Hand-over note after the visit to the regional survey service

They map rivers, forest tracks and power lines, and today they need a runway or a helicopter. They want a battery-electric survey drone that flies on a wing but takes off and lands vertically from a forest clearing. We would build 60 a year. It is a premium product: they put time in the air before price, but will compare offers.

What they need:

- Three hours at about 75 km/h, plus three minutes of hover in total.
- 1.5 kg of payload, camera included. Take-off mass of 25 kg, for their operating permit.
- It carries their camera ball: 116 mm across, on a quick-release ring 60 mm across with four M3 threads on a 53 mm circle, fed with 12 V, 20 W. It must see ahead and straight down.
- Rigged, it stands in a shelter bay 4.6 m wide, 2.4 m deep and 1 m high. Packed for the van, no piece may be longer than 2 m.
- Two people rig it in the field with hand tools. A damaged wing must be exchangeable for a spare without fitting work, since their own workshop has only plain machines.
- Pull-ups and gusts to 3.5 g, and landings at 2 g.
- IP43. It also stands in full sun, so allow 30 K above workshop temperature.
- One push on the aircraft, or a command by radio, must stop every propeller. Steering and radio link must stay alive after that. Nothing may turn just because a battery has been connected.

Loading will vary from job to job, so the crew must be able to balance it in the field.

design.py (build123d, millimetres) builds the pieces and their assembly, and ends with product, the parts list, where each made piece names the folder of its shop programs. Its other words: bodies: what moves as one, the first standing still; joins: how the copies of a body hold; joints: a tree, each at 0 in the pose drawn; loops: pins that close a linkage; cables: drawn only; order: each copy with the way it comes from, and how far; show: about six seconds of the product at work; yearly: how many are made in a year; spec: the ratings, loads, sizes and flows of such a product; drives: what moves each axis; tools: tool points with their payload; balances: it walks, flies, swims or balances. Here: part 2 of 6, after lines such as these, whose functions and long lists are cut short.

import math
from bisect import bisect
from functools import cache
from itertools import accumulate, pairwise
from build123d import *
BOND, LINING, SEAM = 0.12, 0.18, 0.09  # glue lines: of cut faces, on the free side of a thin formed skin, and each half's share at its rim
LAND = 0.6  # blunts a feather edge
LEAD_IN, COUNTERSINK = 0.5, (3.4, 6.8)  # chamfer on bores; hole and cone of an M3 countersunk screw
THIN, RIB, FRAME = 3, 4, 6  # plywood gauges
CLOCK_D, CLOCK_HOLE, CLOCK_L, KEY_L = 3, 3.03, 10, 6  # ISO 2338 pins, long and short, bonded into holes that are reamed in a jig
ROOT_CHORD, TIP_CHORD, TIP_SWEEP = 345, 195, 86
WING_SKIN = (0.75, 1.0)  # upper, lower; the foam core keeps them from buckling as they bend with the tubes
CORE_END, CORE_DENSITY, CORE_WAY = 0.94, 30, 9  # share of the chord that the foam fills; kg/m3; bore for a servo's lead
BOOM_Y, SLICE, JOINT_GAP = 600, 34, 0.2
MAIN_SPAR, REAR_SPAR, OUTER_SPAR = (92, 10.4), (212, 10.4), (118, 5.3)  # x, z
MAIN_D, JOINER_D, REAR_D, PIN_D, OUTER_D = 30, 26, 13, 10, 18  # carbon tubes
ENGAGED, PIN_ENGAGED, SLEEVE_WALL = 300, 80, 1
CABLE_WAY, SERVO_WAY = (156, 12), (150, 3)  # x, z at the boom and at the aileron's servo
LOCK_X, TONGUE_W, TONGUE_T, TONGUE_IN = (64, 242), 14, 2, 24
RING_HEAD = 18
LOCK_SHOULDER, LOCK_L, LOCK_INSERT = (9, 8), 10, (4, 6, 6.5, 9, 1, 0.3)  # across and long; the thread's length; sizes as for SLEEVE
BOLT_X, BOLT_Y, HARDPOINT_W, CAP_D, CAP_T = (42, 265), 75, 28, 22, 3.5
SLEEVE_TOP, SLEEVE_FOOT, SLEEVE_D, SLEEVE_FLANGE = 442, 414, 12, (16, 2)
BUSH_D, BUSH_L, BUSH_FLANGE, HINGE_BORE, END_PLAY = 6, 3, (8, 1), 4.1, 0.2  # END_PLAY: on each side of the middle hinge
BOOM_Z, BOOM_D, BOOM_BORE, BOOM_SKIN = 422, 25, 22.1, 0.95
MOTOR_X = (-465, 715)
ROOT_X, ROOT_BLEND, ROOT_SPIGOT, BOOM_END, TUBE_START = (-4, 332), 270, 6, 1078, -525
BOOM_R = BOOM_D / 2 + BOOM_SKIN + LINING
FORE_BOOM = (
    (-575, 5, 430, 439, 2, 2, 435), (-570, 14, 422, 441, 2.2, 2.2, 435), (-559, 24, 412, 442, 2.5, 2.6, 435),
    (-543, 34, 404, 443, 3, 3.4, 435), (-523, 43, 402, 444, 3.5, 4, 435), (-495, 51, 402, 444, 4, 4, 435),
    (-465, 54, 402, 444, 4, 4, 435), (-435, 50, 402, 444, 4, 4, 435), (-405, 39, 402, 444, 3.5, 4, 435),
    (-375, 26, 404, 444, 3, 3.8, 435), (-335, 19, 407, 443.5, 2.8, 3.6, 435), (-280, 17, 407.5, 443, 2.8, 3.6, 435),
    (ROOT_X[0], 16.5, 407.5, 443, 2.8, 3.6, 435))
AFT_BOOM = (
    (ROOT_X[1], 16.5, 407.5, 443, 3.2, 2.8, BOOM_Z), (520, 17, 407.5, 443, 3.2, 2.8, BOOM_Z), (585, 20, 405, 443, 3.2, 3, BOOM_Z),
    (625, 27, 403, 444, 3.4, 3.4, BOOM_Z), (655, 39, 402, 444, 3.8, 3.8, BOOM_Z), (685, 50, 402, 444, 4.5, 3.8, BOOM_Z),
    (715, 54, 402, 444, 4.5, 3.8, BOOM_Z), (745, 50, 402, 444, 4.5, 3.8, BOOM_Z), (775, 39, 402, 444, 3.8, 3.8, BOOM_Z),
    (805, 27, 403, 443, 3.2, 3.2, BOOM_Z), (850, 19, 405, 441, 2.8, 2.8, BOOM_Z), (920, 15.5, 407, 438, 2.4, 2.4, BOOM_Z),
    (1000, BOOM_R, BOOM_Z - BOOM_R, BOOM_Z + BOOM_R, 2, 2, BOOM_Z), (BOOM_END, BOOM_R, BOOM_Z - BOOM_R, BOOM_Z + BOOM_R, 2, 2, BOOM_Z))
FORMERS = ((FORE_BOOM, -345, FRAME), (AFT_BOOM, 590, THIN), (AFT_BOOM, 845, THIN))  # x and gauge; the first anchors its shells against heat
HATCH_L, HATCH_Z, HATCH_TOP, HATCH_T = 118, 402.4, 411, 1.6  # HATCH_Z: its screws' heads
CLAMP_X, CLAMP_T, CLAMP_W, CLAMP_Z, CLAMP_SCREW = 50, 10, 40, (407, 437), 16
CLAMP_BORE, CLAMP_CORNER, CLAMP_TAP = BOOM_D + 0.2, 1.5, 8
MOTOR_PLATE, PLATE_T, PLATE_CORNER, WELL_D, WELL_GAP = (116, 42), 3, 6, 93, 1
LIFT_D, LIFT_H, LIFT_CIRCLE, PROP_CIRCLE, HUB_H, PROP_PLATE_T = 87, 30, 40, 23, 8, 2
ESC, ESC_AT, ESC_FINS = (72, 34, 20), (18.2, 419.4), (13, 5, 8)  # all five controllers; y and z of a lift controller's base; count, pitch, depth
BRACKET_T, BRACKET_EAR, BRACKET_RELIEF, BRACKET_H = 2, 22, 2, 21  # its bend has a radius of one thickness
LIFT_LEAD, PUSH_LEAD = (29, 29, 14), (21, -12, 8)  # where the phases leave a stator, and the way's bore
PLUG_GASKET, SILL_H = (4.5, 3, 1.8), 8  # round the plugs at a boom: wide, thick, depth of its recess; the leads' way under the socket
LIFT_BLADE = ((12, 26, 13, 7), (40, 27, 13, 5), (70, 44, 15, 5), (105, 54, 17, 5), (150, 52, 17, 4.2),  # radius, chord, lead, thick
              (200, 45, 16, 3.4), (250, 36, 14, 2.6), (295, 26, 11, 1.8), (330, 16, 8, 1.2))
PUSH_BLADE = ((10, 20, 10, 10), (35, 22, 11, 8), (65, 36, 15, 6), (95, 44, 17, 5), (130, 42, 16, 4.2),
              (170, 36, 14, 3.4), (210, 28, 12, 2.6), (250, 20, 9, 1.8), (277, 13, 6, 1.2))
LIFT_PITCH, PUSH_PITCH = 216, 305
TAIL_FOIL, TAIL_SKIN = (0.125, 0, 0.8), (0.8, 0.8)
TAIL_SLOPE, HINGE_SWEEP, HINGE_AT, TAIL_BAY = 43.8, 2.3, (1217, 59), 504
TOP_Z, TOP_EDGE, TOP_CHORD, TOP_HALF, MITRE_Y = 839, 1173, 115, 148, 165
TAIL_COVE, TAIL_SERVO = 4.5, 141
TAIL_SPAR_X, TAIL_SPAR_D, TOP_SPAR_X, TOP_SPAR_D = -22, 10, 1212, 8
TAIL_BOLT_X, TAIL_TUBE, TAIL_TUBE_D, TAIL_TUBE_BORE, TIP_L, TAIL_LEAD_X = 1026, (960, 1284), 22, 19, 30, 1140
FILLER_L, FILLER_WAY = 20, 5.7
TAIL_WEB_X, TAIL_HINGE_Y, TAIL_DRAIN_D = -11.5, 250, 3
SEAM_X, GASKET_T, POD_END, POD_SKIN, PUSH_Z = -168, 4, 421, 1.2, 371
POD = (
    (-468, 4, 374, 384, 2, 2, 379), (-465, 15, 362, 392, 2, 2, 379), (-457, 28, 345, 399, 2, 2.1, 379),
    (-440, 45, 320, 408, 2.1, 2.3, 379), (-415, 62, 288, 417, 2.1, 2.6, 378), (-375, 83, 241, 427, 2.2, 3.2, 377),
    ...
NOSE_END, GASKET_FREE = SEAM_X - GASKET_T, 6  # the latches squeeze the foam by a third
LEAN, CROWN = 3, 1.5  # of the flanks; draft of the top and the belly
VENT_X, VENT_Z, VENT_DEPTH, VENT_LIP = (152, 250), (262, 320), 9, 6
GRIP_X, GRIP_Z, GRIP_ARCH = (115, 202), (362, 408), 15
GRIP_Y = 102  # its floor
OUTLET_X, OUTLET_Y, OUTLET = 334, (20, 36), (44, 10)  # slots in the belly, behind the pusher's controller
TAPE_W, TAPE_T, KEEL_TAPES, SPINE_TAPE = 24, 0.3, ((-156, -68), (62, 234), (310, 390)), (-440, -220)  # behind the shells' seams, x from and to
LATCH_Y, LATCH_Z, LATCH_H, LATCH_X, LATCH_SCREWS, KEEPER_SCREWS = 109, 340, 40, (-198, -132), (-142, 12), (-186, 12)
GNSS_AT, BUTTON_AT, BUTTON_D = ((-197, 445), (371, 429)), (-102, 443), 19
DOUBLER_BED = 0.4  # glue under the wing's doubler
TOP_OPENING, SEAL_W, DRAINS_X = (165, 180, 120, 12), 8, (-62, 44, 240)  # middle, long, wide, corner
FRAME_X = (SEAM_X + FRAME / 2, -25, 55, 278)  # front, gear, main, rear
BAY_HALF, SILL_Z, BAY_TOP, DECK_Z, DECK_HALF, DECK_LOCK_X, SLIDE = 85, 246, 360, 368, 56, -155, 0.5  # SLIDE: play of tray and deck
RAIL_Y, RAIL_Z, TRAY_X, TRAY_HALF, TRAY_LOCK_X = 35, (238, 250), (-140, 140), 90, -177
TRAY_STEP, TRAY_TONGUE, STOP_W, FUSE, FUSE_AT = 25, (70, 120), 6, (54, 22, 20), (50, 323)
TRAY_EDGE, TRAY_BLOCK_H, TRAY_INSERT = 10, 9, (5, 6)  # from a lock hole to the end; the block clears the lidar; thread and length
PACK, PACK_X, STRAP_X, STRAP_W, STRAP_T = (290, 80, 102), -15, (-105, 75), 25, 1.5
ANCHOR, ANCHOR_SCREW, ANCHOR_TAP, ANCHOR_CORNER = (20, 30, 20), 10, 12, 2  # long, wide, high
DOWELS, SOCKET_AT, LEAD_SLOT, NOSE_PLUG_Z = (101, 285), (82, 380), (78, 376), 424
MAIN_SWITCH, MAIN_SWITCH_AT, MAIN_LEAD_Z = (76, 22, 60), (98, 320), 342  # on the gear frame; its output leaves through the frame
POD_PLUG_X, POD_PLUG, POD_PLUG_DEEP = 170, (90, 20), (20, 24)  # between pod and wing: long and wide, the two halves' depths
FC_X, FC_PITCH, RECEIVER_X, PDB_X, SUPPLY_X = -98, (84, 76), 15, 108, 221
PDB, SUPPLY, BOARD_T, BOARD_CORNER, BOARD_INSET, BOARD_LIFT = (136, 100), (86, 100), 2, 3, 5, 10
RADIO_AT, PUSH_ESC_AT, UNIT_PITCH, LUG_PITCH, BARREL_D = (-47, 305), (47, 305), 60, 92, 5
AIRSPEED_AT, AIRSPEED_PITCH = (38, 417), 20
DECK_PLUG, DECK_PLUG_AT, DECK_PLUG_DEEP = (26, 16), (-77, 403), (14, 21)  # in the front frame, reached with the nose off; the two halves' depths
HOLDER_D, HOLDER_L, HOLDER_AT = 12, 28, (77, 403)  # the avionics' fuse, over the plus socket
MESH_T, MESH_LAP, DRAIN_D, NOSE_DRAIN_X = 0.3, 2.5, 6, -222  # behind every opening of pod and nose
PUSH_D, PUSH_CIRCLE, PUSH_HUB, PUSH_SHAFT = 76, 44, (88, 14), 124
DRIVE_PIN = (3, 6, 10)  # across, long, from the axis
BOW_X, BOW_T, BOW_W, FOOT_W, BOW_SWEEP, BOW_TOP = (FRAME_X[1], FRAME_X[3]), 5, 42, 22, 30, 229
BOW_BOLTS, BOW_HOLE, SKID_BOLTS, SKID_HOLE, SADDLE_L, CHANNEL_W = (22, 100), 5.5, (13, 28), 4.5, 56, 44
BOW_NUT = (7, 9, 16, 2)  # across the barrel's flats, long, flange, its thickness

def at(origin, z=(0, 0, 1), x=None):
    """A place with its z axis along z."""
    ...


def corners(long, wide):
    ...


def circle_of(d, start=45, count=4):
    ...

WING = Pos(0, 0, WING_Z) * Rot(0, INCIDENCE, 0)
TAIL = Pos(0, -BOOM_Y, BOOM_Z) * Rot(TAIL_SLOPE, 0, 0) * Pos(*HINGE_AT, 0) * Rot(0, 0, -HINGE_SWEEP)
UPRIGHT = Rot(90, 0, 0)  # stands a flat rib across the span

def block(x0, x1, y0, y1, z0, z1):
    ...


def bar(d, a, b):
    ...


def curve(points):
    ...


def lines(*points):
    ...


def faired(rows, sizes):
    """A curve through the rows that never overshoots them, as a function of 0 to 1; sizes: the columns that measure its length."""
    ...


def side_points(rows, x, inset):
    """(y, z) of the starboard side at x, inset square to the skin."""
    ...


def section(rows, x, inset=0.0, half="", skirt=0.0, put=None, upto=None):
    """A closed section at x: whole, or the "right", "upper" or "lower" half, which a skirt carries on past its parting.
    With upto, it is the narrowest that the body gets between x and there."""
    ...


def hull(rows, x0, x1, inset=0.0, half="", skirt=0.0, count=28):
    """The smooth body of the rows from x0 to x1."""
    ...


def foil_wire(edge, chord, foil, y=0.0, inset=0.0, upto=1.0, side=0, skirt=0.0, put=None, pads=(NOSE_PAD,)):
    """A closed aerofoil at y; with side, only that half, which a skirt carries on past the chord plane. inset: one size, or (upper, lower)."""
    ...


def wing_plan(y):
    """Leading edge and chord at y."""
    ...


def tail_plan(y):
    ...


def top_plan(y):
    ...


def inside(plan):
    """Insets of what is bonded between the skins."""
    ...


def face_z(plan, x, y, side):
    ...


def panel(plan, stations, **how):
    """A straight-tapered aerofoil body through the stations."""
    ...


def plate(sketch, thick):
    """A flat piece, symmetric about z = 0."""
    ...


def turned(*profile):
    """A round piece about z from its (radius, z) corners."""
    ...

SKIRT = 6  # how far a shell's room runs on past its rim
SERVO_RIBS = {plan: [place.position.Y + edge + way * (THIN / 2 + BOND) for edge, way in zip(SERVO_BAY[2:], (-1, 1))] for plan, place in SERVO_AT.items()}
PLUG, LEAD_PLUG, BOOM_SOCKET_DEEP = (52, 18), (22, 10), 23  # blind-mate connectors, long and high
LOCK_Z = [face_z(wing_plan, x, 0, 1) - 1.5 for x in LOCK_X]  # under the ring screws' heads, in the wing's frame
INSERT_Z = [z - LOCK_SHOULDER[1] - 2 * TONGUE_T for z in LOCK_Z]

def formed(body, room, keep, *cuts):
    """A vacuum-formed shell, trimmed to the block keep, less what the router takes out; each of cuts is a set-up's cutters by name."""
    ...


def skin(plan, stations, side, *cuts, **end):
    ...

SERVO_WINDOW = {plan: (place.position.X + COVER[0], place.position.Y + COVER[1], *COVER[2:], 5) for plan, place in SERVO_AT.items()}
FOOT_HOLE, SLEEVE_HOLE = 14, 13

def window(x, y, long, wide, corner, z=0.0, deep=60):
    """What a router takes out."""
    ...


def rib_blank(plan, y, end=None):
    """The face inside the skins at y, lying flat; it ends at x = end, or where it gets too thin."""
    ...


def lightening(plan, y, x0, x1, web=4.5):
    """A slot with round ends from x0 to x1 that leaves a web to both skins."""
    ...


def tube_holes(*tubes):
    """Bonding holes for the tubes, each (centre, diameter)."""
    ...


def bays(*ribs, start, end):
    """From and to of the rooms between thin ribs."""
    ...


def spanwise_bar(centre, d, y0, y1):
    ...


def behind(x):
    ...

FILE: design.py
# ---------------------------------------------------------------- tail

TAIL_STATIONS, TOP_STATIONS, TAIL_SPIGOT = (0, TAIL_BAY), (-TOP_HALF, TOP_HALF), 10
TAIL_RIBS = SERVO_RIBS[tail_plan]
TAIL_SPAR_Y, TOP_SPAR_HALF, TAIL_LEAD = (-38, TAIL_BAY + 24), 158, (-78, -2)


def tail_cuts():
    return {"servo window": window(*SERVO_WINDOW[tail_plan])}


@cache
def make_tail_skin(side):
    """The left panel's outer (1) or inner (-1) skin, ahead of the ruddervator."""
    return skin(tail_plan, TAIL_STATIONS, side, *[tail_cuts()] * (side < 0), x1=-TAIL_COVE)


@cache
def make_top_skin():
    return skin(top_plan, TOP_STATIONS, 1)


@cache
def make_tail_rib(k):
    with BuildSketch() as rib:
        add(rib_blank(tail_plan, TAIL_RIBS[k] + THIN / 2, TAIL_WEB_X))
        with Locations((TAIL_WEB_X, 0)):
            Rectangle(THIN + 2 * BOND, 40, mode=Mode.SUBTRACT)
        add(tube_holes(((TAIL_SPAR_X, 0), TAIL_SPAR_D)), mode=Mode.SUBTRACT)
        if k == 0:
            with Locations(TAIL_LEAD):  # for the servo's lead
                SlotOverall(16, 6, mode=Mode.SUBTRACT)
    return plate(rib.sketch, THIN)


TAIL_INSIDE = (TAIL_SPIGOT + BOND, TAIL_BAY - TAIL_SPIGOT - BOND)  # between the spigots of foot and corner


@cache
def make_tail_web():
    """Closes the panel ahead of the ruddervator. Lies flat: x along the span."""
    edge = lambda y, side: (y, side * (face_z(tail_plan, TAIL_WEB_X + THIN / 2, y, 1) - inside(tail_plan)[0]))
    with BuildSketch() as web:
        Polygon(*(edge(y, -1) for y in TAIL_INSIDE), *(edge(y, 1) for y in TAIL_INSIDE[::-1]), align=None)
    return plate(web.sketch, THIN)


@cache
def make_tail_core(upper):
    """Cut as the wing's, below or above the servo's bay."""
    y0, y1 = bays(*TAIL_RIBS, start=TAIL_INSIDE[0], end=TAIL_INSIDE[1])[2 * upper]
    with BuildPart() as core:
        add(panel(tail_plan, (y0, y1), inset=inside(tail_plan), upto=0.8))
        add(behind(TAIL_WEB_X - THIN / 2 - BOND), mode=Mode.SUBTRACT)
        add(spanwise_bar((TAIL_SPAR_X, 0), TAIL_SPAR_D + 2 * BOND, y0, y1), mode=Mode.SUBTRACT)
        if not upper:
            add(spanwise_bar((TAIL_LEAD[0], 0), CORE_WAY, y0, y1), mode=Mode.SUBTRACT)
    return core.part


@cache
def make_top_core():
    half = TOP_HALF - TAIL_SPIGOT - BOND
    with BuildPart() as core:
        add(panel(top_plan, (-half, half), inset=inside(top_plan), upto=0.85))
        add(spanwise_bar((TOP_SPAR_X, 0), TOP_SPAR_D + 2 * BOND, -half, half), mode=Mode.SUBTRACT)
    return core.part


def tail_plug(y0, y1):
    """A spigot inside the panel's skins."""
    edge, chord = tail_plan(y1)
    return panel(tail_plan, (y0, y1), inset=inside(tail_plan), upto=(-12 - edge) / chord)


def tail_drain():
    return bar(TAIL_DRAIN_D, (TAIL_LEAD_X, 0, 0), (TAIL_LEAD_X, 0, -20))


@cache
def make_tail_foot():
    """The left one: a sleeve in line with the boom, and the root of the panel. Its origin lies on the boom's axis."""
    to_boom = Pos(0, BOOM_Y, -BOOM_Z) * TAIL
    with BuildPart() as foot:
        add(to_boom * panel(tail_plan, (4 - HINGE_AT[1], 0)))
        add(to_boom * tail_plug(0, TAIL_SPIGOT))
        add(to_boom * panel(tail_plan, (-40, TAIL_SPIGOT + 1), inset=2.5, upto=0.52), mode=Mode.SUBTRACT)
        add(bar(2 * BOOM_R, (BOOM_END - 10, 0, 0), (TAIL_TUBE[1], 0, 0)))
        add(block(BOOM_END - 20, BOOM_END + JOINT_GAP, -50, 50, -50, 50), mode=Mode.SUBTRACT)
        add(bar(TAIL_TUBE_D + 2 * BOND, (BOOM_END, 0, 0), (TAIL_TUBE[1], 0, 0)), mode=Mode.SUBTRACT)
        add(to_boom * bar(TAIL_SPAR_D + 2 * BOND, (TAIL_SPAR_X, TAIL_SPAR_Y[0], 0), (TAIL_SPAR_X, 20, 0)), mode=Mode.SUBTRACT)
        add(to_boom * bar(BUSH_D + 2 * BOND, (0, -BUSH_L - 1, 0), (0, 1, 0)), mode=Mode.SUBTRACT)
        add([Rot(TAIL_SLOPE, 0, 0) * bar(10, (TAIL_LEAD_X, 0, 0), (TAIL_LEAD_X, 30, 0)), tail_drain()], mode=Mode.SUBTRACT)
    return foot.part


@cache
def make_tail_corner():
    """The left one: the mitre between panel and top. Its origin lies in the top's chord plane."""
    to_top, half = Pos(0, 0, -TOP_Z) * TAIL, TAIL_SLOPE / 2
    mitre = Pos(0, -MITRE_Y, 0) * Rot(half, 0, 0) * foil_wire(TOP_EDGE, TOP_CHORD, TAIL_FOIL, put=lambda x, z: (x, 0, z / math.cos(math.radians(half))))
    with BuildPart() as corner:
        add(Solid.make_loft([to_top * foil_wire(*tail_plan(TAIL_BAY), TAIL_FOIL, TAIL_BAY), mitre, foil_wire(TOP_EDGE, TOP_CHORD, TAIL_FOIL, -TOP_HALF)],
                            ruled=True))
        add(to_top * tail_plug(TAIL_BAY - TAIL_SPIGOT, TAIL_BAY + 1))
        add(panel(top_plan, (-TOP_HALF - 1, TAIL_SPIGOT - TOP_HALF), inset=inside(top_plan), upto=0.85))
        add(to_top * bar(TAIL_SPAR_D + 2 * BOND, (TAIL_SPAR_X, TAIL_BAY - 20, 0), (TAIL_SPAR_X, TAIL_SPAR_Y[1], 0)), mode=Mode.SUBTRACT)
        add(to_top * bar(BUSH_D + 2 * BOND, (0, TAIL_BAY - 1, 0), (0, TAIL_BAY + BUSH_L + 1, 0)), mode=Mode.SUBTRACT)
        add(bar(TOP_SPAR_D + 2 * BOND, (TOP_SPAR_X, -TOP_SPAR_HALF, 0), (TOP_SPAR_X, 0, 0)), mode=Mode.SUBTRACT)
    return corner.part


@cache
def make_tail_filler():
    """Keeps the tail bolt from crushing the tubes; the servo's lead passes beside it. x across, y up."""
    with BuildPart() as filler:
        Cylinder(TAIL_TUBE_BORE / 2 - BOND, FILLER_L)
        with Locations((-FILLER_WAY, 0), (FILLER_WAY, 0)):
            Hole(2.3)
        add(bar(4.4, (0, -20, 0), (0, 20, 0)), mode=Mode.SUBTRACT)
    return filler.part


TIP_SPIGOT, TIP_NOSE = (TAIL_TUBE_BORE - 0.2, 10), 3


def tip_profile():
    """(radius, z) of the ogive's foot, middle and end."""
    return (BOOM_R, 0), (BOOM_R - 2.9, TIP_L / 2), (TIP_NOSE, TIP_L)


@cache
def make_boom_tip():
    (d, long), (foot, middle, end) = TIP_SPIGOT, tip_profile()
    with BuildPart() as tip:
        with BuildSketch(Plane.XZ):
            with BuildLine():
                ThreePointArc(foot, middle, end)
                Polyline(end, (0, TIP_L), (0, -long), (d / 2 - LEAD_IN, -long), (d / 2, LEAD_IN - long), (d / 2, 0), foot)
            make_face()
        revolve(axis=Axis.Z)
    return tip.part


# ---------------------------------------------------------------- booms
# Their pieces have y = 0 on the boom's axis.

PLATE_Z = CLAMP_Z[1]
HATCH_SCREWS = ((-CLAMP_X, CLAMP_SCREW), (CLAMP_X, -CLAMP_SCREW))
BRACKET_Z, BRACKET_SCREWS = CLAMP_Z[0] - BRACKET_T, [(x, -y) for x, y in HATCH_SCREWS]
FEED_X, FEED_D, TUBE_SLOT = 76, 16, (CABLE_WAY[0], 0, 42, 14, 6)  # the leads leave the tube short of each motor and enter it under the wing
FEEDS_X, SILL_W = (MOTOR_X[0] + FEED_X, MOTOR_X[1] - FEED_X), TUBE_SLOT[2] + 2
MOTOR_OF = {FORE_BOOM: MOTOR_X[0], AFT_BOOM: MOTOR_X[1]}
# Pins clock the root, the motors' clamps and the tail's connectors on their tubes. Each place is the pin's inner end, with the origin on the tube's axis.
ROOT_PIN = Pos(0, 0, -BOOM_Z) * WING * Pos(LOCK_X[0], 0, -9)  # it goes in through the front ring screw's hole
CLAMP_PINS = [at((motor + x, BOOM_BORE / 2, 0), (0, 1, 0)) for motor in MOTOR_X for x in (-CLAMP_X, CLAMP_X)]
SOCKET_PIN, PLUG_PIN = (at((TAIL_TUBE[0] + x, d / 2 - KEY_L - 0.2, 0), (0, 1, 0)) for x, d in ((-10, BOOM_D), (6, TAIL_TUBE_D)))


def pin_hole(place, back=0):
    return place * bar(CLOCK_HOLE, (0, 0, -back), (0, 0, 20))


def boom_body(rows, half, inset=0.0, skirt=SKIRT):
    """A half shell's outside, or with inset its room, carried on past the rim."""
    return hull(rows, rows[0][0] + inset * (rows is FORE_BOOM), rows[-1][0], inset, half, skirt, 44)


def motor_well():
    """Outline of the well. The rotor's wash goes down between the motor and its rim, past the plate's sides."""
    with BuildSketch() as well:
        Circle(WELL_D / 2)
        RectangleRounded(*(size + 2 * WELL_GAP for size in MOTOR_PLATE), PLATE_CORNER + WELL_GAP)
        fillet([v for v in well.vertices() if abs(math.hypot(v.X, v.Y) - WELL_D / 2) < 0.01 and abs(v.Y) > 1], 7)
    return well.sketch


def boom_cuts(rows, half):
    motor, parting = MOTOR_OF[rows], rows[0][6]
    with BuildPart() as well:
        with BuildSketch(Plane((motor, 0, parting + 1))):
            add(motor_well())
        extrude(amount=30)
    return {**({"motor well": well.part} if half == "upper" else {"hatch opening": block(motor - HATCH_L / 2, motor + HATCH_L / 2, -60, 60, 390, HATCH_TOP)}),
            **({"tail bolt's hole": bar(4.5, (TAIL_BOLT_X, 0, 400), (TAIL_BOLT_X, 0, 445))} if rows is AFT_BOOM else {})}


@cache
def make_boom_shell(rows, half):
    way, x0 = 1 if half == "upper" else -1, rows[0][0] + (SEAM if rows is AFT_BOOM else -1)
    keep = block(x0, rows[-1][0] - SEAM, -60, 60, *sorted((rows[0][6] + way * SEAM, rows[0][6] + way * 50)))
    return formed(boom_body(rows, half, skirt=0), boom_body(rows, half, BOOM_SKIN), keep, boom_cuts(rows, half))


@cache
def make_hatch(rows):
    """Under each motor, on two screws. The controller's fins stand in its window, where the air leaves and the well drains."""
    motor = MOTOR_OF[rows]
    with BuildPart() as hatch:
        add(hull(rows, motor - 65, motor + 65, 0, "lower", 0, 9))
        add(hull(rows, motor - 68, motor + 68, HATCH_T, "lower", SKIRT, 9), mode=Mode.SUBTRACT)
        add(block(motor - HATCH_L / 2 + 0.4, motor + HATCH_L / 2 - 0.4, -60, 60, 390, HATCH_TOP - 0.4 - LAND), mode=Mode.INTERSECT)
        extrude(hatch.faces().group_by(Axis.Z)[-1], LAND)
        for x, y in HATCH_SCREWS:
            add(bar(10, (motor + x, y, HATCH_Z + 0.8), (motor + x, y, BRACKET_Z)))
            add(at((motor + x, y, HATCH_Z), (0, 0, -1)) * countersink(), mode=Mode.SUBTRACT)
        add([bar(7, (motor + x, y, 390), (motor + x, y, HATCH_TOP)) for x, y in BRACKET_SCREWS], mode=Mode.SUBTRACT)
        add(window(motor, ESC_AT[0] + ESC[2] / 2, ESC[0] + 2, ESC[2] + 3, 2, HATCH_Z, 12), mode=Mode.SUBTRACT)
    return hatch.part


def countersink():
    """For an ISO 10642 M3 head, flush with z = 0."""
    hole, head = (size / 2 for size in COUNTERSINK)
    return turned((0, 2), (head, 2), (head, 0), (hole, hole - head), (hole, -8), (0, -8))


@cache
def make_boom_root():
    """A slice of the wing on the boom. Joiner and rear pin bear in two bonded sleeves; two ring screws clamp the wings' tongues onto its inserts."""
    ends = ((FORE_BOOM, ROOT_X[0], -1), (AFT_BOOM, ROOT_X[1], 1))
    half, (way_x, way_z) = SLICE / 2, CABLE_WAY
    with BuildPart() as root:
        add(WING * panel(wing_plan, (-half, half), upto=(ROOT_X[1] - 1) / ROOT_CHORD))
        for side in (1, -1):
            fore, aft = ([Vector(x, side * y, z) for y, z in side_points(rows, x, 0)] for rows, x, _ in ends)
            flanks = [fore, [Vector(ROOT_BLEND, p.Y, p.Z) for p in fore], aft]
            add(Solid.make_loft([Wire([curve(points), *lines(points[-1], points[0])]) for points in flanks], ruled=True))
        for rows, x, way in ends:
            spigot = Solid.extrude(Face(section(rows, x, BOOM_SKIN + LINING, upto=x + way * ROOT_SPIGOT)), (way * ROOT_SPIGOT, 0, 0))
            add(spigot.intersect(block(-20, 350, -20, 20, BOOM_Z - 6, 450)))
        add(bar(BOOM_D + 2 * BOND, (-20, 0, BOOM_Z), (350, 0, BOOM_Z)), mode=Mode.SUBTRACT)
        with BuildSketch(Plane(WING * UPRIGHT)):
            for centre, d in ((MAIN_SPAR, JOINER_D), (REAR_SPAR, PIN_D)):
                with Locations(centre):
                    Circle(d / 2 + SLEEVE_WALL + BOND)
            with Locations(*zip(LOCK_X, (z - 0.3 for z in INSERT_Z))):  # the inserts stand proud of these slots' floors
                Rectangle(TONGUE_W + 1, 2 * TONGUE_T + 0.8, align=(Align.CENTER, Align.MIN))
            with Locations((way_x, way_z)):
                Rectangle(*(size + 2 * BOND for size in LEAD_PLUG))
            add(lightening(wing_plan, 0, 14, 50, 5))
        extrude(amount=half + 1, both=True, mode=Mode.SUBTRACT)
        add(WING * block(way_x - PLUG[0] / 2 - BOND, way_x + PLUG[0] / 2 + BOND, -half - 1, BOOM_SOCKET_DEEP - half + BOND,
                         way_z - PLUG[1] / 2 - BOND, way_z + PLUG[1] / 2 + BOND), mode=Mode.SUBTRACT)
        add(window(*TUBE_SLOT[:2], *(size + 2 for size in TUBE_SLOT[2:4]), TUBE_SLOT[4] + 1, BOOM_Z + 18, 13), mode=Mode.SUBTRACT)
        add(WING * block(way_x - SILL_W / 2, way_x + SILL_W / 2, -half - 1, 0, way_z - PLUG[1] / 2 - SILL_H, way_z), mode=Mode.SUBTRACT)  # the leads go in with the socket
        for size, y in ((PLUG, -half), (LEAD_PLUG, half)):
            add(WING * Pos(way_x, y, way_z) * UPRIGHT * window(0, 0, *(v + 2 * PLUG_GASKET[0] + 1 for v in size), 2, 0, PLUG_GASKET[2]), mode=Mode.SUBTRACT)
        _, barrel, long, flange, thick, _ = LOCK_INSERT
        for x, seat, insert in zip(LOCK_X, LOCK_Z, INSERT_Z):
            add([WING * bar(d, (x, 0, z), (x, 0, 40)) for d, z in ((RING_HEAD + 1, seat - 0.3), (flange + 2 * BOND, insert - thick - BOND),
                                                                      (barrel + 2 * BOND, insert - long - BOND))], mode=Mode.SUBTRACT)
        add(pin_hole(Pos(0, 0, BOOM_Z) * ROOT_PIN), mode=Mode.SUBTRACT)
    return root.part


@cache
def make_socket_sill():
    """Closes the leads' way under the socket, once that is in, and backs the gasket there."""
    with BuildSketch() as sill:
        Rectangle(SILL_W - 2 * BOND, SILL_H - 2 * BOND)
    return plate(sill.sketch, FRAME)

@cache
def make_plug_gasket(size):
    """Keeps the rain that enters a wing joint off its contacts; the wing's rib squeezes it by a third."""
    wide, thick, _ = PLUG_GASKET
    with BuildSketch() as gasket:
        RectangleRounded(*(v + 2 * wide + 0.4 for v in size), 2)
        Rectangle(*(v + 0.4 for v in size), mode=Mode.SUBTRACT)
    return plate(gasket.sketch, thick)


def flat_section(rows, x0, x1, inset):
    """What fits inside from x0 to x1, lying flat: x across, y up."""
    return Face(section(rows, x0, inset, put=lambda y, z: (y, z, 0), upto=x1))


@cache
def make_boom_former(k):
    rows, x, thick = FORMERS[k]
    with BuildSketch() as former:
        add(flat_section(rows, x - thick / 2, x + thick / 2, BOOM_SKIN + LINING - 0.05))
        add(tube_holes(((0, BOOM_Z), BOOM_D)), mode=Mode.SUBTRACT)
    return plate(former.sketch, thick)


@cache
def make_tube_clamp():
    """Pinned and bonded on the boom's tube; tapped M3 above for the motor plate and below for bracket and hatch. x across, y up, z along the tube."""
    low, top = (z - BOOM_Z for z in CLAMP_Z)
    with BuildPart() as clamp:
        with BuildSketch():
            with Locations((0, (low + top) / 2)):
                RectangleRounded(CLAMP_W, top - low, CLAMP_CORNER)
            Circle(CLAMP_BORE / 2, mode=Mode.SUBTRACT)
        extrude(amount=CLAMP_T / 2, both=True)
        chamfer([edge for edge in clamp.edges().filter_by(GeomType.CIRCLE) if edge.radius > 10], LEAD_IN)
        for x in (-CLAMP_SCREW, CLAMP_SCREW):
            for y, way in ((low, 1), (top, -1)):
                add([bar(d, (x, y, 0), (x, y + way * deep, 0)) for d, deep in ((3, CLAMP_TAP), (2.5, CLAMP_TAP + 3))], mode=Mode.SUBTRACT)
        add(bar(CLOCK_HOLE, (0, 0, 0), (CLAMP_W, 0, 0)), mode=Mode.SUBTRACT)
    return clamp.part


@cache
def make_motor_plate():
    """Carries a lift motor from clamp to clamp. Underside at z = 0."""
    with BuildPart() as carrier:
        with BuildSketch():
            RectangleRounded(*MOTOR_PLATE, PLATE_CORNER)
            with Locations(*circle_of(LIFT_CIRCLE)):
                Circle(2.25, mode=Mode.SUBTRACT)
            with Locations(*corners(2 * CLAMP_X, 2 * CLAMP_SCREW)):
                Circle(1.7, mode=Mode.SUBTRACT)
            Circle(10, mode=Mode.SUBTRACT)
        extrude(amount=PLATE_T)
    return carrier.part


BRACKET_BEND = ESC_AT[0] - 2 * BRACKET_T  # where the foot ends and the bend starts
BRACKET_HOLES = [(x, ESC_AT[1] - BRACKET_Z) for x in (-UNIT_PITCH / 2, UNIT_PITCH / 2)]


def bracket_foot():
    """An ear under each clamp, and the strip between them, with a relief at each end of the bend."""
    inner, outer = ESC[0] / 2 + BRACKET_RELIEF, CLAMP_X + CLAMP_T / 2
    with BuildSketch() as foot:
        with GridLocations(inner + outer, 0, 2, 1):
            RectangleRounded(outer - inner, 2 * BRACKET_EAR, 3)
        Rectangle(2 * inner, BRACKET_BEND, align=(Align.CENTER, Align.MIN))
        with Locations(*((k * (inner - BRACKET_RELIEF / 2), BRACKET_BEND) for k in (-1, 1))):
            SlotOverall(2 * BRACKET_T, BRACKET_RELIEF, rotation=90, mode=Mode.SUBTRACT)
        with Locations(*corners(2 * CLAMP_X, 2 * CLAMP_SCREW)):
            Circle(1.7, mode=Mode.SUBTRACT)
    return foot.sketch


@cache
def make_controller_bracket():
    """Holds a lift controller on edge beside the tube, and comes out with it through the hatch. Underside at z = 0."""
    with BuildPart() as bracket:
        extrude(bracket_foot(), BRACKET_T)
        with BuildSketch(Plane.XZ.offset(-BRACKET_BEND)):
            Rectangle(ESC[0], BRACKET_T, align=(Align.CENTER, Align.MIN))
        revolve(axis=Axis((0, BRACKET_BEND, 2 * BRACKET_T), (1, 0, 0)), revolution_arc=90)
        extrude(bracket.faces().sort_by(Axis.Z)[-1], BRACKET_H - 2 * BRACKET_T)
        add([bar(3.4, (x, BRACKET_BEND, z), (x, ESC_AT[0], z)) for x, z in BRACKET_HOLES], mode=Mode.SUBTRACT)
    return bracket.part


@cache
def make_lift_controller():
    count, pitch, deep = ESC_FINS
    with BuildPart() as controller:
        add(make_unit(*ESC, UNIT_PITCH, 8))
        with Locations((0, 0, ESC[2])):
            with GridLocations(pitch, 0, count, 1):
                Box(pitch - 1.5, ESC[1], 2 * deep, mode=Mode.SUBTRACT)
    return controller.part


# ---------------------------------------------------------------- motors and propellers

def stator(base_d, base_h, circle, start, core_d, core, teeth, seat_d, seats, lead):
    """An outrunner's base with four M4 holes, its bearing tube and its wound teeth."""
    with BuildPart() as fixed:
        Cylinder(base_d / 2, base_h, align=(Align.CENTER, Align.CENTER, Align.MIN))
        add([bar(seat_d + 6, (0, 0, 0), (0, 0, seats[1][1])), bar(core_d - 22, (0, 0, base_h), (0, 0, core[1])), bar(circle + 10, (0, 0, 0), (0, 0, 9))])
        with BuildSketch(Plane.XY.offset(core[0])):
            with PolarLocations(core_d / 2 - 6.2, teeth):
                Rectangle(12, (core_d - 22) * 2.4 / teeth)
        extrude(amount=core[1] - core[0])
        add([bar(seat_d - 3, (0, 0, 0), (0, 0, 80)), bar(seat_d, (0, 0, 0), (0, 0, seats[0][1])), bar(seat_d, (0, 0, seats[1][0]), (0, 0, 80))],
            mode=Mode.SUBTRACT)
        add([bar(4, (*p, 0), (*p, 8)) for p in circle_of(circle, start)] + [bar(lead[2], (*lead[:2], 0), (*lead[:2], core[0]))], mode=Mode.SUBTRACT)
    return fixed.part


def magnet_ring(d, z0, z1, gap_d, poles):
    with BuildPart() as ring:
        with BuildSketch(Plane.XY.offset(z0)):
            Circle(d / 2)
            Circle(gap_d / 2 + 1.6, mode=Mode.SUBTRACT)
            with PolarLocations(gap_d / 2 + 1, poles):
                Rectangle(2, gap_d * 2.4 / poles)
        extrude(amount=z1 - z0)
    return ring.part


LIFT_SEATS, PUSH_SEATS = ((3, 9), (18, 24)), ((3, 9), (35, 41))  # bearings


@cache
def make_lift_stator():
    return stator(LIFT_D - 3, 4, LIFT_CIRCLE, 45, 80, (9, 21), 18, 24, LIFT_SEATS, LIFT_LEAD)


@cache
def make_lift_magnets():
    return magnet_ring(LIFT_D, 6, LIFT_H - 6, 80.8, 22)


@cache
def make_lift_bell():
    """Cap and shaft, with a spigot and four M3 holes for the propeller."""
    r, h = LIFT_D / 2, LIFT_H
    with BuildPart() as bell:
        add(turned((0, 1), (7, 1), (7, 2.9), (5.98, 2.9), (5.98, h - 5.9), (15.5, h - 5.5), (15.5, h - 2), (r - 3, h - 2), (r - 3, h - 6),
                   (r, h - 6), (r, h - 2), (r - 2, h), (4.95, h), (4.95, h + 5), (0, h + 5)))
        add([bar(3, (*p, h - 5), (*p, h)) for p in circle_of(PROP_CIRCLE)], mode=Mode.SUBTRACT)
    return bell.part


@cache
def make_motor_bearing():  # 6901
    return turned((6, 0), (12, 0), (12, 6), (6, 6))


@cache
def make_pusher_stator():
    with BuildPart() as fixed:
        add(stator(PUSH_D, 4, PUSH_CIRCLE, 0, 66, (10, 40), 12, 24, PUSH_SEATS, PUSH_LEAD))
        with Locations((0, 0, 4)):
            with PolarLocations(PUSH_D / 2, 12, 15):
                Box(6, 9, 4, mode=Mode.SUBTRACT)
    return fixed.part


@cache
def make_pusher_magnets():
    return magnet_ring(PUSH_D - 2, 5, 43, 66.8, 14)


@cache
def make_pusher_bell():
    """Vented cap, stepped adapter with two drive pins, and M8 shaft."""
    r, (seat, hub) = PUSH_D / 2, PUSH_HUB
    with BuildPart() as bell:
        add(turned((0, 1), (7, 1), (7, 2.9), (5.98, 2.9), (5.98, 41.1), (9, 41.4), (9, 46), (r - 4, 46), (r - 4, 43), (r, 43), (r, 48), (r - 2, 50), (20, 50),
                   (20, 64), (14, 66), (14, 72), (8, 74), (8, seat - 4), (14, seat - 4), (14, seat), (4, seat), (4, PUSH_SHAFT - 1), (3, PUSH_SHAFT), (0, PUSH_SHAFT)))
        with Locations((0, 0, 48.5)):
            with PolarLocations(r - 2, 12):
                Box(12, 9, 6, mode=Mode.SUBTRACT)
        add([bar(DRIVE_PIN[0], (x, 0, seat), (x, 0, seat + DRIVE_PIN[1])) for x in (-DRIVE_PIN[2], DRIVE_PIN[2])])
    return bell.part


def propeller(stations, pitch, hand, hub_d, hub_h, bore, rise):
    """Two twisted blades on a hub; thrust along +z. hand 1 turns anticlockwise seen from +z. rise: share of the blade above the hub's middle."""
    row, sections = faired(stations, (1,)), []
    for k in range(14):
        r, chord, lead, thick = row(k / 13)
        angle = math.atan(pitch / (2 * math.pi * r)) * min(max((r - 12) / 75, 0), 1) ** 1.2
        turn, foil = complex(math.cos(angle), -math.sin(angle)), (thick / chord, 0.03 * min(r / 80, 1), 0.25)
        start = complex(-lead * math.cos(angle), hub_h / 2 + rise * chord * math.sin(angle))
        sections.append(foil_wire(0, chord, foil, put=lambda x, z: (r, -hand * (p := start + complex(x, z) * turn).real, p.imag)))
    blade = Solid.make_loft(sections)
    with BuildPart() as prop:
        Cylinder(hub_d / 2, hub_h, align=(Align.CENTER, Align.CENTER, Align.MIN))
        add([blade, blade.rotate(Axis.Z, 180)])
        add(bar(bore, (0, 0, 0), (0, 0, hub_h)), mode=Mode.SUBTRACT)
    return prop.part


@cache
def make_lift_propeller(hand):
    with BuildPart() as prop:
        add(propeller(LIFT_BLADE, LIFT_PITCH, hand, 38, HUB_H, 10, 0.45))
        add([bar(3.2, (*p, -1), (*p, HUB_H + 1)) for p in circle_of(PROP_CIRCLE)], mode=Mode.SUBTRACT)
    return prop.part


@cache
def make_pusher_propeller():
    d, long, r = DRIVE_PIN
    with BuildPart() as prop:
        add(propeller(PUSH_BLADE, PUSH_PITCH, 1, 32, PUSH_HUB[1], 8.1, 0.25))
        add([bar(d + 0.1, (0, y, PUSH_HUB[1] - long - 0.5), (0, y, PUSH_HUB[1])) for y in (-r, r)], mode=Mode.SUBTRACT)
    return prop.part


@cache
def make_propeller_plate():
    with BuildSketch() as washer:
        Circle(16)
        Circle(4, mode=Mode.SUBTRACT)
        with Locations(*circle_of(PROP_CIRCLE)):
            Circle(1.7, mode=Mode.SUBTRACT)
    return plate(washer.sketch, PROP_PLATE_T)


# ---------------------------------------------------------------- pod
# Shells and printed pieces stand in the aircraft's frame; frames lie flat, x across and y up.

LINED = POD_SKIN + BOND
SHEET_X = Plane.YZ.location  # stands a flat frame across the pod
SEAT_D, SWITCH_SEAT = 24, 8
VENT_WINDOW = (sum(VENT_X) / 2, sum(VENT_Z) / 2, VENT_X[1] - VENT_X[0], VENT_Z[1] - VENT_Z[0], 4)
LATCH_NOTCH = (LATCH_X[1] - 30, LATCH_Z, 60, LATCH_H, 4)
SIDEWAYS = Rot(90, 0, 0) * Pos(0, 0, -120)  # lays a window on the starboard side


def pod_body(inset=0.0, skirt=SKIRT):
    """The right shell's outside, or with inset its room, carried on past the rim."""
    return hull(POD, SEAM_X - 6, POD_END, inset, "right", skirt, 36)


def lining(x0, x1, glue=BOND):
    """The room for what is bonded inside the shells."""
    return hull(POD, x0, x1, POD_SKIN + glue, count=7 if x1 - x0 < 130 else 20)


def grip_window(grow, y):
    """The arched recess under the wing's root, from y outward."""
    (x0, x1), (z0, z1) = GRIP_X, GRIP_Z
    with BuildPart() as cut:
        with BuildSketch(Plane.XZ.offset(-y)) as outline:
            with BuildLine():
                Polyline((x0, z0), (x0, z1), (x1, z1), (x1, z0))
                ThreePointArc((x1, z0), ((x0 + x1) / 2, z0 + GRIP_ARCH), (x0, z0))
            make_face()
            fillet(outline.vertices(), 4.5)
            if grow:
                offset(amount=grow)
        extrude(amount=160 - y, dir=(0, 1, 0))
    return cut.part


def pod_cuts():
    """By the side from which the router comes."""
    holes = {"switch seat": (BUTTON_AT[0], 0, SEAT_D + 0.6), "antenna seat": (GNSS_AT[1][0], 0, SEAT_D + 0.6),
             **{f"sleeve hole {k + 1}": (x, BOLT_Y, SLEEVE_HOLE) for k, x in enumerate(BOLT_X)}}
    return {"+Y": {"vent": SIDEWAYS * window(*VENT_WINDOW, 0, 40), "latch notch": SIDEWAYS * window(*LATCH_NOTCH, 0, 40), "grip": grip_window(0, 80)},
            "+Z": {"opening under the wing": window(TOP_OPENING[0], 0, *TOP_OPENING[1:], 430, 15),
                   **{name: bar(d, (x, y, 410), (x, y, 450)) for name, (x, y, d) in holes.items()}},
            "-Z": {**{f"{name} bow's channel": block(x - CHANNEL_W / 2, x + CHANNEL_W / 2, -8, 120, 200, BOW_TOP) for name, x in zip(("front", "rear"), BOW_X)},
                   **{f"drain {k + 1}": bar(DRAIN_D, (x, 0, 210), (x, 0, BOW_TOP)) for k, x in enumerate(DRAINS_X)},
                   **{f"air outlet {k + 1}": window(OUTLET_X, y, *OUTLET, 4.5, 230, 20) for k, y in enumerate(OUTLET_Y)}}}


@cache
def make_pod_shell():
    """The right half."""
    with BuildPart() as shell:
        add(formed(pod_body(skirt=0), pod_body(POD_SKIN), block(SEAM_X + SEAM, POD_END - SEAM, SEAM, 130, 200, 450), *pod_cuts().values()))
        add(bar(PUSH_D - 3, (POD_END - 8, 0, PUSH_Z), (POD_END, 0, PUSH_Z)), mode=Mode.SUBTRACT)
    return shell.part


@cache
def make_seam_tape(x0, x1, top=False):
    """Wetted out over the seam from inside, through the finished shell's openings."""
    with BuildPart() as tape:
        add(lining(x0 - 2, x1 + 2, LINING))
        add(block(x0, x1, -TAPE_W / 2, TAPE_W / 2, *((PUSH_Z + 8, 450) if top else (200, PUSH_Z))), mode=Mode.INTERSECT)
        add(lining(x0 - 2, x1 + 2, LINING + TAPE_T), mode=Mode.SUBTRACT)
    return tape.part


ANCHOR_SCREWS = [(y, SLEEVE_FOOT - ANCHOR[2] / 2) for side in (1, -1) for y in (side * BOLT_Y - ANCHOR_SCREW, side * BOLT_Y + ANCHOR_SCREW)]
UNIT_SCREWS = [(y, z + k * LUG_PITCH / 2) for y, z in (RADIO_AT, PUSH_ESC_AT) for k in (-1, 1)]
SWITCH_SCREWS = [(MAIN_SWITCH_AT[0], MAIN_SWITCH_AT[1] + k * LUG_PITCH / 2) for k in (-1, 1)]
AIRSPEED_SCREWS = [(AIRSPEED_AT[0] + k * AIRSPEED_PITCH / 2, AIRSPEED_AT[1]) for k in (-1, 1)]
SOCKET, NOSE_PLUG, TENON = (38, 18), (24, 10), 20
AIR_SLOTS = ((-83, 318), (74, 312))  # beside the radio and the pusher's controller
RAIL_LAP = RAIL_Z[0] + 4


@cache
def make_frame(k):
    """Front (0), gear (1), main (2) and rear (3) frame. Battery tray and deck slide through the first three."""
    x, cut = FRAME_X[k], dict(mode=Mode.SUBTRACT)
    with BuildSketch() as frame:
        add(flat_section(POD, x - FRAME / 2, x + FRAME / 2, LINED + 0.05))
        if x in BOW_X:
            with Locations((0, RAIL_Z[0] - 20)):
                Rectangle(300, 40, **cut)
        with Locations((-RAIL_Y, RAIL_LAP), (RAIL_Y, RAIL_LAP)):
            Rectangle(FRAME + 2 * BOND, RAIL_Z[1] - RAIL_LAP + 7 * (k == 3), align=(Align.CENTER, Align.MIN), **cut)
        if k < 3:
            with Locations((0, (SILL_Z + BAY_TOP) / 2)):
                RectangleRounded(2 * BAY_HALF, BAY_TOP - SILL_Z, 2, **cut)
            with Locations((0, RAIL_Z[1] + RIB / 2)):
                Rectangle(2 * (TRAY_HALF + SLIDE), RIB + 2 * SLIDE, **cut)
            with Locations((0, DECK_Z)):
                for half, high in ((DECK_HALF + SLIDE, THIN + SLIDE), (DECK_HALF - 4, 20)):
                    Rectangle(2 * half, high, align=(Align.CENTER, Align.MIN), **cut)
                with GridLocations(75, 0, 2, 1):  # ways for the heads of the deck's screws
                    Rectangle(23, 4.6, **cut)
            with Locations((0, DECK_Z + 25)):
                RectangleRounded(2 * DECK_HALF, 40, 12, **cut)
        if k == 0:
            for y in (-1, 1):
                with Locations((y * (LATCH_Y + 10), LATCH_Z)):
                    Rectangle(20, LATCH_H, **cut)
                with Locations((y * DOWELS[0], DOWELS[1])):
                    Circle(3.15, **cut)
                with Locations((y * SOCKET_AT[0], SOCKET_AT[1])):
                    Rectangle(*(size + 2 * BOND for size in SOCKET), **cut)
            with Locations((0, NOSE_PLUG_Z)):
                Rectangle(*(size + 2 * BOND for size in NOSE_PLUG), **cut)
            with Locations(DECK_PLUG_AT):
                Rectangle(*(size + 2 * BOND for size in DECK_PLUG), **cut)
            with Locations(HOLDER_AT):
                Circle(HOLDER_D / 2 + BOND, **cut)
        if k in (1, 2):
            with Locations((-LEAD_SLOT[0], LEAD_SLOT[1]), LEAD_SLOT):
                SlotOverall(28, 16, **cut)
        if k == 1:
            with Locations(*SWITCH_SCREWS):
                Circle(BARREL_D / 2 + BOND, **cut)
            with Locations((MAIN_SWITCH_AT[0], MAIN_LEAD_Z)):
                Circle(5, **cut)
        if k in (2, 3):
            with Locations(*ANCHOR_SCREWS):
                Circle(2.25, **cut)
        if k == 3:
            with Locations(*UNIT_SCREWS):
                Circle(BARREL_D / 2 + BOND, **cut)
            with Locations((0, DECK_Z + THIN / 2)):
                Rectangle(TENON + 2 * SLIDE, THIN + SLIDE, **cut)
                with GridLocations(TENON + 3, 0, 2, 1):  # where the cut starts and ends
                    Circle(2.25, **cut)
            with Locations((-55, 372), (55, 372)):
                SlotOverall(50, 24, **cut)
            with Locations((0, 298)):
                SlotOverall(76, 34, rotation=90, **cut)
            with Locations(*AIR_SLOTS):
                SlotOverall(56, 12, rotation=90, **cut)
            with Locations((0, 410)):
                SlotOverall(60, 12, **cut)
    return plate(frame.sketch, FRAME)


def board_holes(size):
    return corners(size[0] - 2 * BOARD_INSET, size[1] - 2 * BOARD_INSET)


FC_POSTS = [(FC_X + x, y) for x, y in corners(*FC_PITCH)]
BOARD_POSTS = [(middle + x, y) for middle, size in ((PDB_X, PDB), (SUPPLY_X, SUPPLY)) for x, y in board_holes(size)]
RECEIVER_SCREWS = [(RECEIVER_X, y) for y in (-UNIT_PITCH / 2, UNIT_PITCH / 2)]


@cache
def make_deck():
    """A drawer for all the avionics: its tenon enters the rear frame, and a thumb screw holds it at the front."""
    end = FRAME_X[3] - FRAME / 2
    with BuildSketch() as deck:
        with Locations(((SEAM_X + end) / 2, 0)):
            Rectangle(end - SEAM_X, 2 * DECK_HALF)
        with Locations((FRAME_X[3], 0)):
            Rectangle(FRAME, TENON)
        chamfer([v for v in deck.vertices() if v.X > end + 1 or (v.X > 0 and abs(v.Y) > TENON)], 2)
        with Locations(*FC_POSTS, *BOARD_POSTS, *RECEIVER_SCREWS, (DECK_LOCK_X, 0)):
            Circle(1.7, mode=Mode.SUBTRACT)
        with Locations((FC_X, 0), (PDB_X, 0), (SUPPLY_X, 0)):
            RectangleRounded(58, 64, 12, mode=Mode.SUBTRACT)
    return plate(deck.sketch, THIN)


@cache
def make_avionics_tray():
    with BuildSketch() as tray:
        RectangleRounded(FC_PITCH[0] + 14, FC_PITCH[1] + 14, 7)
        with Locations(*corners(*FC_PITCH), (-UNIT_PITCH / 2, 0), (UNIT_PITCH / 2, 0)):
            Circle(1.7, mode=Mode.SUBTRACT)
    return plate(tray.sketch, THIN)


@cache
def make_rail():
    """Lies flat, y up; half-lapped into the frames."""
    with BuildSketch() as rail:
        with Locations(((SEAM_X + FRAME_X[3] + FRAME / 2) / 2, sum(RAIL_Z) / 2)):
            Rectangle(FRAME_X[3] + FRAME / 2 - SEAM_X, RAIL_Z[1] - RAIL_Z[0])
        with Locations(*((x, RAIL_Z[0]) for x in FRAME_X)):
            Rectangle(FRAME + 2 * BOND, 2 * (RAIL_LAP - RAIL_Z[0]), mode=Mode.SUBTRACT)
    return plate(rail.sketch, FRAME)


STRAP_Y = PACK[1] + STRAP_T / 2


@cache
def make_battery_tray():
    """Its edges run in the frames' slots. Only the narrower tongue, which takes the thumb screw, reaches into the nose."""
    with BuildSketch() as tray:
        with Locations((sum(TRAY_X) / 2, 0)):
            RectangleRounded(TRAY_X[1] - TRAY_X[0], 2 * TRAY_HALF, 8)
        with Locations((TRAY_LOCK_X - TRAY_EDGE, 0)):
            RectangleRounded(*TRAY_TONGUE, 8, align=(Align.MIN, Align.CENTER))
        with Locations((TRAY_LOCK_X, 0)):
            Circle(2.75, mode=Mode.SUBTRACT)
        with Locations(*((x, y) for x in STRAP_X for y in (-STRAP_Y, STRAP_Y))):
            Rectangle(STRAP_W + 2, 3, mode=Mode.SUBTRACT)
        with Locations((PACK_X, 0)):
            with GridLocations(92, 0, 3, 1):
                RectangleRounded(76, 46, 10, mode=Mode.SUBTRACT)
    return plate(tray.sketch, RIB)


@cache
def make_battery_stop():
    with BuildSketch() as stop:
        RectangleRounded(STOP_W, 110, 2)
    return plate(stop.sketch, FRAME)


TRAY_LOCKS = [(k * TRAY_STEP, 0) for k in (-1, 0, 1)]


@cache
def make_tray_block():
    """Straddles the front frame's sill, and is bonded to it and between the rails. Top at z = 0.
    The thumb screw takes one of its three inserts: the packs move 25 fore or aft for balance."""
    d, deep = TRAY_INSERT
    with BuildPart() as holder:
        Box(2 * (TRAY_STEP + TRAY_EDGE), 2 * (RAIL_Y - BOND) - FRAME, TRAY_BLOCK_H, align=(Align.CENTER, Align.CENTER, Align.MAX))
        chamfer(holder.edges().filter_by(Axis.Z), 1)
        with Locations((FRAME_X[0] - TRAY_LOCK_X, 0, SILL_Z + BOND - RAIL_Z[1])):
            Box(FRAME + 2 * BOND, 2 * RAIL_Y, TRAY_BLOCK_H, align=(Align.CENTER, Align.CENTER, Align.MAX), mode=Mode.SUBTRACT)
        chamfer(holder.edges().filter_by(Axis.Y).group_by(Axis.Z)[0].sort_by(Axis.X)[1:-1], LEAD_IN)
        with Locations(*TRAY_LOCKS):
            CounterBoreHole(d / 2 + 0.2, (d + 1) / 2, deep)
    return holder.part


@cache
def make_lock_block(x, wide, high, d, deep):
    """Bonded behind the front frame; its insert, at x, takes a thumb screw. Top at z = 0."""
    with BuildPart() as holder:
        Box(2 * (x - SEAM_X - FRAME - BOND), wide, high, align=(Align.CENTER, Align.CENTER, Align.MAX))
        chamfer(holder.edges().filter_by(Axis.Z), 1)
        Hole(d / 2 + 0.2)
        add(bar(d + 1, (0, 0, -deep), (0, 0, 0)), mode=Mode.SUBTRACT)
    return holder.part


@cache
def make_wing_anchor():
    """Screwed to a frame's front face; tapped M6 for a wing bolt. Top at z = 0."""
    long, wide, high = ANCHOR
    with BuildPart() as anchor:
        with BuildSketch():
            RectangleRounded(long, wide, ANCHOR_CORNER)
        extrude(amount=-high)
        Hole(3)
        for y in (-ANCHOR_SCREW, ANCHOR_SCREW):
            add([bar(3.3, (-long / 2, y, -high / 2), (long / 2, y, -high / 2)), bar(4, (long / 2 - ANCHOR_TAP, y, -high / 2), (long / 2, y, -high / 2))],
                mode=Mode.SUBTRACT)
    return anchor.part


NUT_TOP = BOW_TOP + BOW_NUT[1]


@cache
def make_gear_saddle(k):
    """Closes the belly round a gear bow. Four sleeve nuts are bonded into it: their barrels bear on the bow, and only the pull reaches the plastic."""
    x = BOW_X[k]
    with BuildPart() as saddle:
        add(lining(x - SADDLE_L / 2 - 2, x + SADDLE_L / 2 + 2))
        add(block(x - SADDLE_L / 2, x + SADDLE_L / 2, -120, 120, 200, RAIL_Z[0] - 2 * LAND), mode=Mode.INTERSECT)
        extrude(saddle.faces().sort_by(Axis.Z)[-1], 2 * LAND)
        add(block(x - CHANNEL_W / 2, x + CHANNEL_W / 2, -120, 120, 200, BOW_TOP), mode=Mode.SUBTRACT)
        with BuildSketch(Plane((x, 0, BOW_TOP))):
            with Locations(*corners(*BOW_BOLTS)):
                RegularPolygon(BOW_NUT[0] / 2 + BOND, 6, major_radius=False)
        extrude(amount=10, mode=Mode.SUBTRACT)
        add([bar(BOW_NUT[2] + 1, (x + u, v, NUT_TOP - BOW_NUT[3]), (x + u, v, NUT_TOP + 1)) for u, v in corners(*BOW_BOLTS)], mode=Mode.SUBTRACT)
        with BuildSketch(Plane((x, 0, BOW_TOP + 4))):
            with GridLocations(32, 0, 2, 1):
                RectangleRounded(18, 54, 4)
        extrude(amount=10, mode=Mode.SUBTRACT)
    return saddle.part


def ramp(x0, inset0, x1, inset1):
    return Solid.make_loft([section(POD, x0, inset0), section(POD, x1, inset1)], ruled=True)


@cache
def make_vent():
    """The right one: a ramp behind the skin's window, with four mouths between three vanes."""
    (x0, x1), (z0, z1), lip = VENT_X, VENT_Z, VENT_LIP
    floor, step = ramp(x0 - lip - 1, VENT_DEPTH + 1, x1 + 1, LINED + 0.3), (z1 - z0) / 4
    with BuildPart() as vent:
        add(lining(x0 - lip - 2, x1 + lip + 2))
        add(block(x0 - lip, x1 + lip, 60, 130, z0 - lip, z1 + lip), mode=Mode.INTERSECT)
        add(ramp(x0 - lip - 1, VENT_DEPTH + 3, x1 + lip + 1, LINED + 2), mode=Mode.SUBTRACT)
        with BuildPart(mode=Mode.SUBTRACT):
            add(block(x0, x1, 60, 130, z0, z1))
            add(block(x0 - lip - 0.5, x0, 60, 130, z0, z1).intersect(hull(POD, x0 - 10, x0 + 5, LINED + 1.2, count=3)))
            add([block(x0 - lip - 1, x0 + 14, 60, 130, z0 + k * step - 0.8, z0 + k * step + 0.8) for k in (1, 2, 3)], mode=Mode.SUBTRACT)
            add(floor, mode=Mode.SUBTRACT)
    return vent.part



@cache
def make_vent_mesh():
    """Over a vent's four mouths, inside. Lies flat: x across, y up."""
    x = VENT_X[0] - VENT_LIP
    with BuildSketch() as mesh:
        add(flat_section(POD, x, x, LINED + 0.2))
        add(flat_section(POD, x, x, VENT_DEPTH + 3), mode=Mode.SUBTRACT)
        with Locations((100, sum(VENT_Z) / 2)):
            Rectangle(60, VENT_Z[1] - VENT_Z[0] + 2 * VENT_LIP, mode=Mode.INTERSECT)
    return plate(mesh.sketch, MESH_T)


@cache
def make_outlet_mesh():
    """The right one, over two slots in the belly."""
    (x0, x1), y1 = (OUTLET_X + k * (OUTLET[0] / 2 + 2 * MESH_LAP) for k in (-1, 1)), OUTLET_Y[1] + OUTLET[1] / 2 + 2 * MESH_LAP
    with BuildPart() as mesh:
        add(lining(x0 - 2, x1 + 2, LINING))
        add(block(x0, x1, TAPE_W / 2 + 0.2, y1, 200, PUSH_Z), mode=Mode.INTERSECT)
        add(lining(x0 - 2, x1 + 2, LINING + MESH_T), mode=Mode.SUBTRACT)
    return mesh.part


@cache
def make_drain_mesh():
    """A patch across the keel, whose origin lies there."""
    half, rise = TAPE_W / 2, TAPE_W / 2 * math.tan(math.radians(CROWN))
    with BuildPart() as mesh:
        with BuildSketch(Plane.YZ):
            Polygon((0, 0), (half, rise), (half, rise + MESH_T), (0, MESH_T), (-half, rise + MESH_T), (-half, rise), align=None)
        extrude(amount=DRAIN_D / 2 + MESH_LAP, both=True)
    return mesh.part


@cache
def make_latch_pocket():
    """The right one: the floor and walls of the latch's recess."""
    x0, x1, half = SEAM_X + FRAME, LATCH_X[1], LATCH_H / 2
    with BuildPart() as pocket:
        add(lining(x0 - 3, x1 + 9))
        add(block(x0, x1 + 6, LATCH_Y - 7, 130, LATCH_Z - half - 6, LATCH_Z + half + 6), mode=Mode.INTERSECT)
        add(Pos(0, LATCH_Y - 100, 0) * SIDEWAYS * window(*LATCH_NOTCH, 0, 20), mode=Mode.SUBTRACT)
        add([insert_hole(at((LATCH_SCREWS[0], LATCH_Y, LATCH_Z + k * LATCH_SCREWS[1]), (0, 1, 0))) for k in (-1, 1)], mode=Mode.SUBTRACT)
    return pocket.part


@cache
def make_grip():
    """The right one: floor and walls of the recess under the wing's root."""
    with BuildPart() as grip:
        add(lining(GRIP_X[0] - 8, GRIP_X[1] + 8))
        add(grip_window(4, GRIP_Y - 2), mode=Mode.INTERSECT)
        add(grip_window(0, GRIP_Y), mode=Mode.SUBTRACT)
    return grip.part


def insert_hole(place):
    """For an M3 x 4 insert, with room for the screw's tip."""
    return place * turned((0, 0), (2, 0), (2, -4), (1.7, -4), (1.7, -8), (0, -8))


@cache
def make_seat(x, top, stem=6, deep=13, glue=BOND):
    """A level pad through the skin for an antenna's jack or the arming switch."""
    with BuildPart() as seat:
        add(lining(x - 22, x + 22, glue))
        add(bar(38, (x, 0, top - deep), (x, 0, top + 5)), mode=Mode.INTERSECT)
        add(bar(SEAT_D, (x, 0, top - deep), (x, 0, top)))
        add(bar(stem + 2 * BOND, (x, 0, top - deep - 1), (x, 0, top)), mode=Mode.SUBTRACT)
    return seat.part


SEAL_ENDS = [(WING * Pos(x, 0, face_z(wing_plan, x, 0, -1))).position for x in (TOP_OPENING[0] + k * (TOP_OPENING[1] - SEAL_W) / 2 for k in (-1, 1))]
SEAL_SEAT = at((TOP_OPENING[0], 0, (SEAL_ENDS[0].Z + SEAL_ENDS[1].Z) / 2 - GASKET_T), (SEAL_ENDS[1] - SEAL_ENDS[0]).cross(Vector(0, 1, 0)),
               SEAL_ENDS[1] - SEAL_ENDS[0])
WING_DOUBLER, DOUBLER_LONG = SEAL_SEAT * Pos(0, 0, GASKET_T + WING_SKIN[1] + DOUBLER_BED + THIN / 2), TOP_OPENING[1] + 4
POD_PLUG_AT = at((POD_PLUG_X, 0, round(SEAL_SEAT.position.Z) + GASKET_T), (0, 0, 1), (0, 1, 0))  # where its halves meet


def opening(grow, z, deep):
    """The pod's opening under the wing, about its own middle."""
    _, long, wide, corner = TOP_OPENING
    return window(0, 0, long + 2 * grow, wide + 2 * grow, corner + grow, z, deep)


@cache
def make_coaming():
    """Bonded round the opening under the wing; its ledge runs parallel to the wing's underside and carries the seal, and two forks hold the plug."""
    x, long = TOP_OPENING[:2]
    with BuildPart() as coaming:
        add(lining(x - long / 2 - 9, x + long / 2 + 9))
        add(SEAL_SEAT * opening(-0.3, 5, 5), mode=Mode.SUBTRACT)
        add(SEAL_SEAT * opening(-0.3, -5, 5))
        add(Pos(x, 0, round(SEAL_SEAT.position.Z)) * opening(6, 0, 4.5), mode=Mode.INTERSECT)
        with BuildPart(mode=Mode.SUBTRACT):
            add(SEAL_SEAT * opening(-SEAL_W - 1, 0, 10))
            add([POD_PLUG_AT * window(side * (POD_PLUG[0] / 2 + 4), 0, 20, POD_PLUG[1] + 10, 2) for side in (1, -1)], mode=Mode.SUBTRACT)
        add(POD_PLUG_AT * Solid.extrude(Face.make_rect(*(size + 2 * BOND for size in POD_PLUG)), (0, 0, -20)), mode=Mode.SUBTRACT)
    return coaming.part


@cache
def make_wing_seal():
    """Keeps rain off the boards; the wing bolts squeeze it by a third."""
    with BuildPart() as seal:
        add(opening(-0.6, 0, GASKET_FREE / 2))
        add(opening(-0.6 - SEAL_W, 0, GASKET_FREE), mode=Mode.SUBTRACT)
    return seal.part


@cache
def make_wing_doubler():
    """Backs the wing's lower skin over the seal, from one hardpoint rib to the other, and holds the socket."""
    with BuildSketch() as doubler:
        Rectangle(DOUBLER_LONG, 2 * (BOLT_Y - BOND) - HARDPOINT_W)
        with Locations((POD_PLUG_X - TOP_OPENING[0], 0)):
            Rectangle(*(size + 2 * BOND for size in POD_PLUG[::-1]), mode=Mode.SUBTRACT)
    return plate(doubler.sketch, THIN)
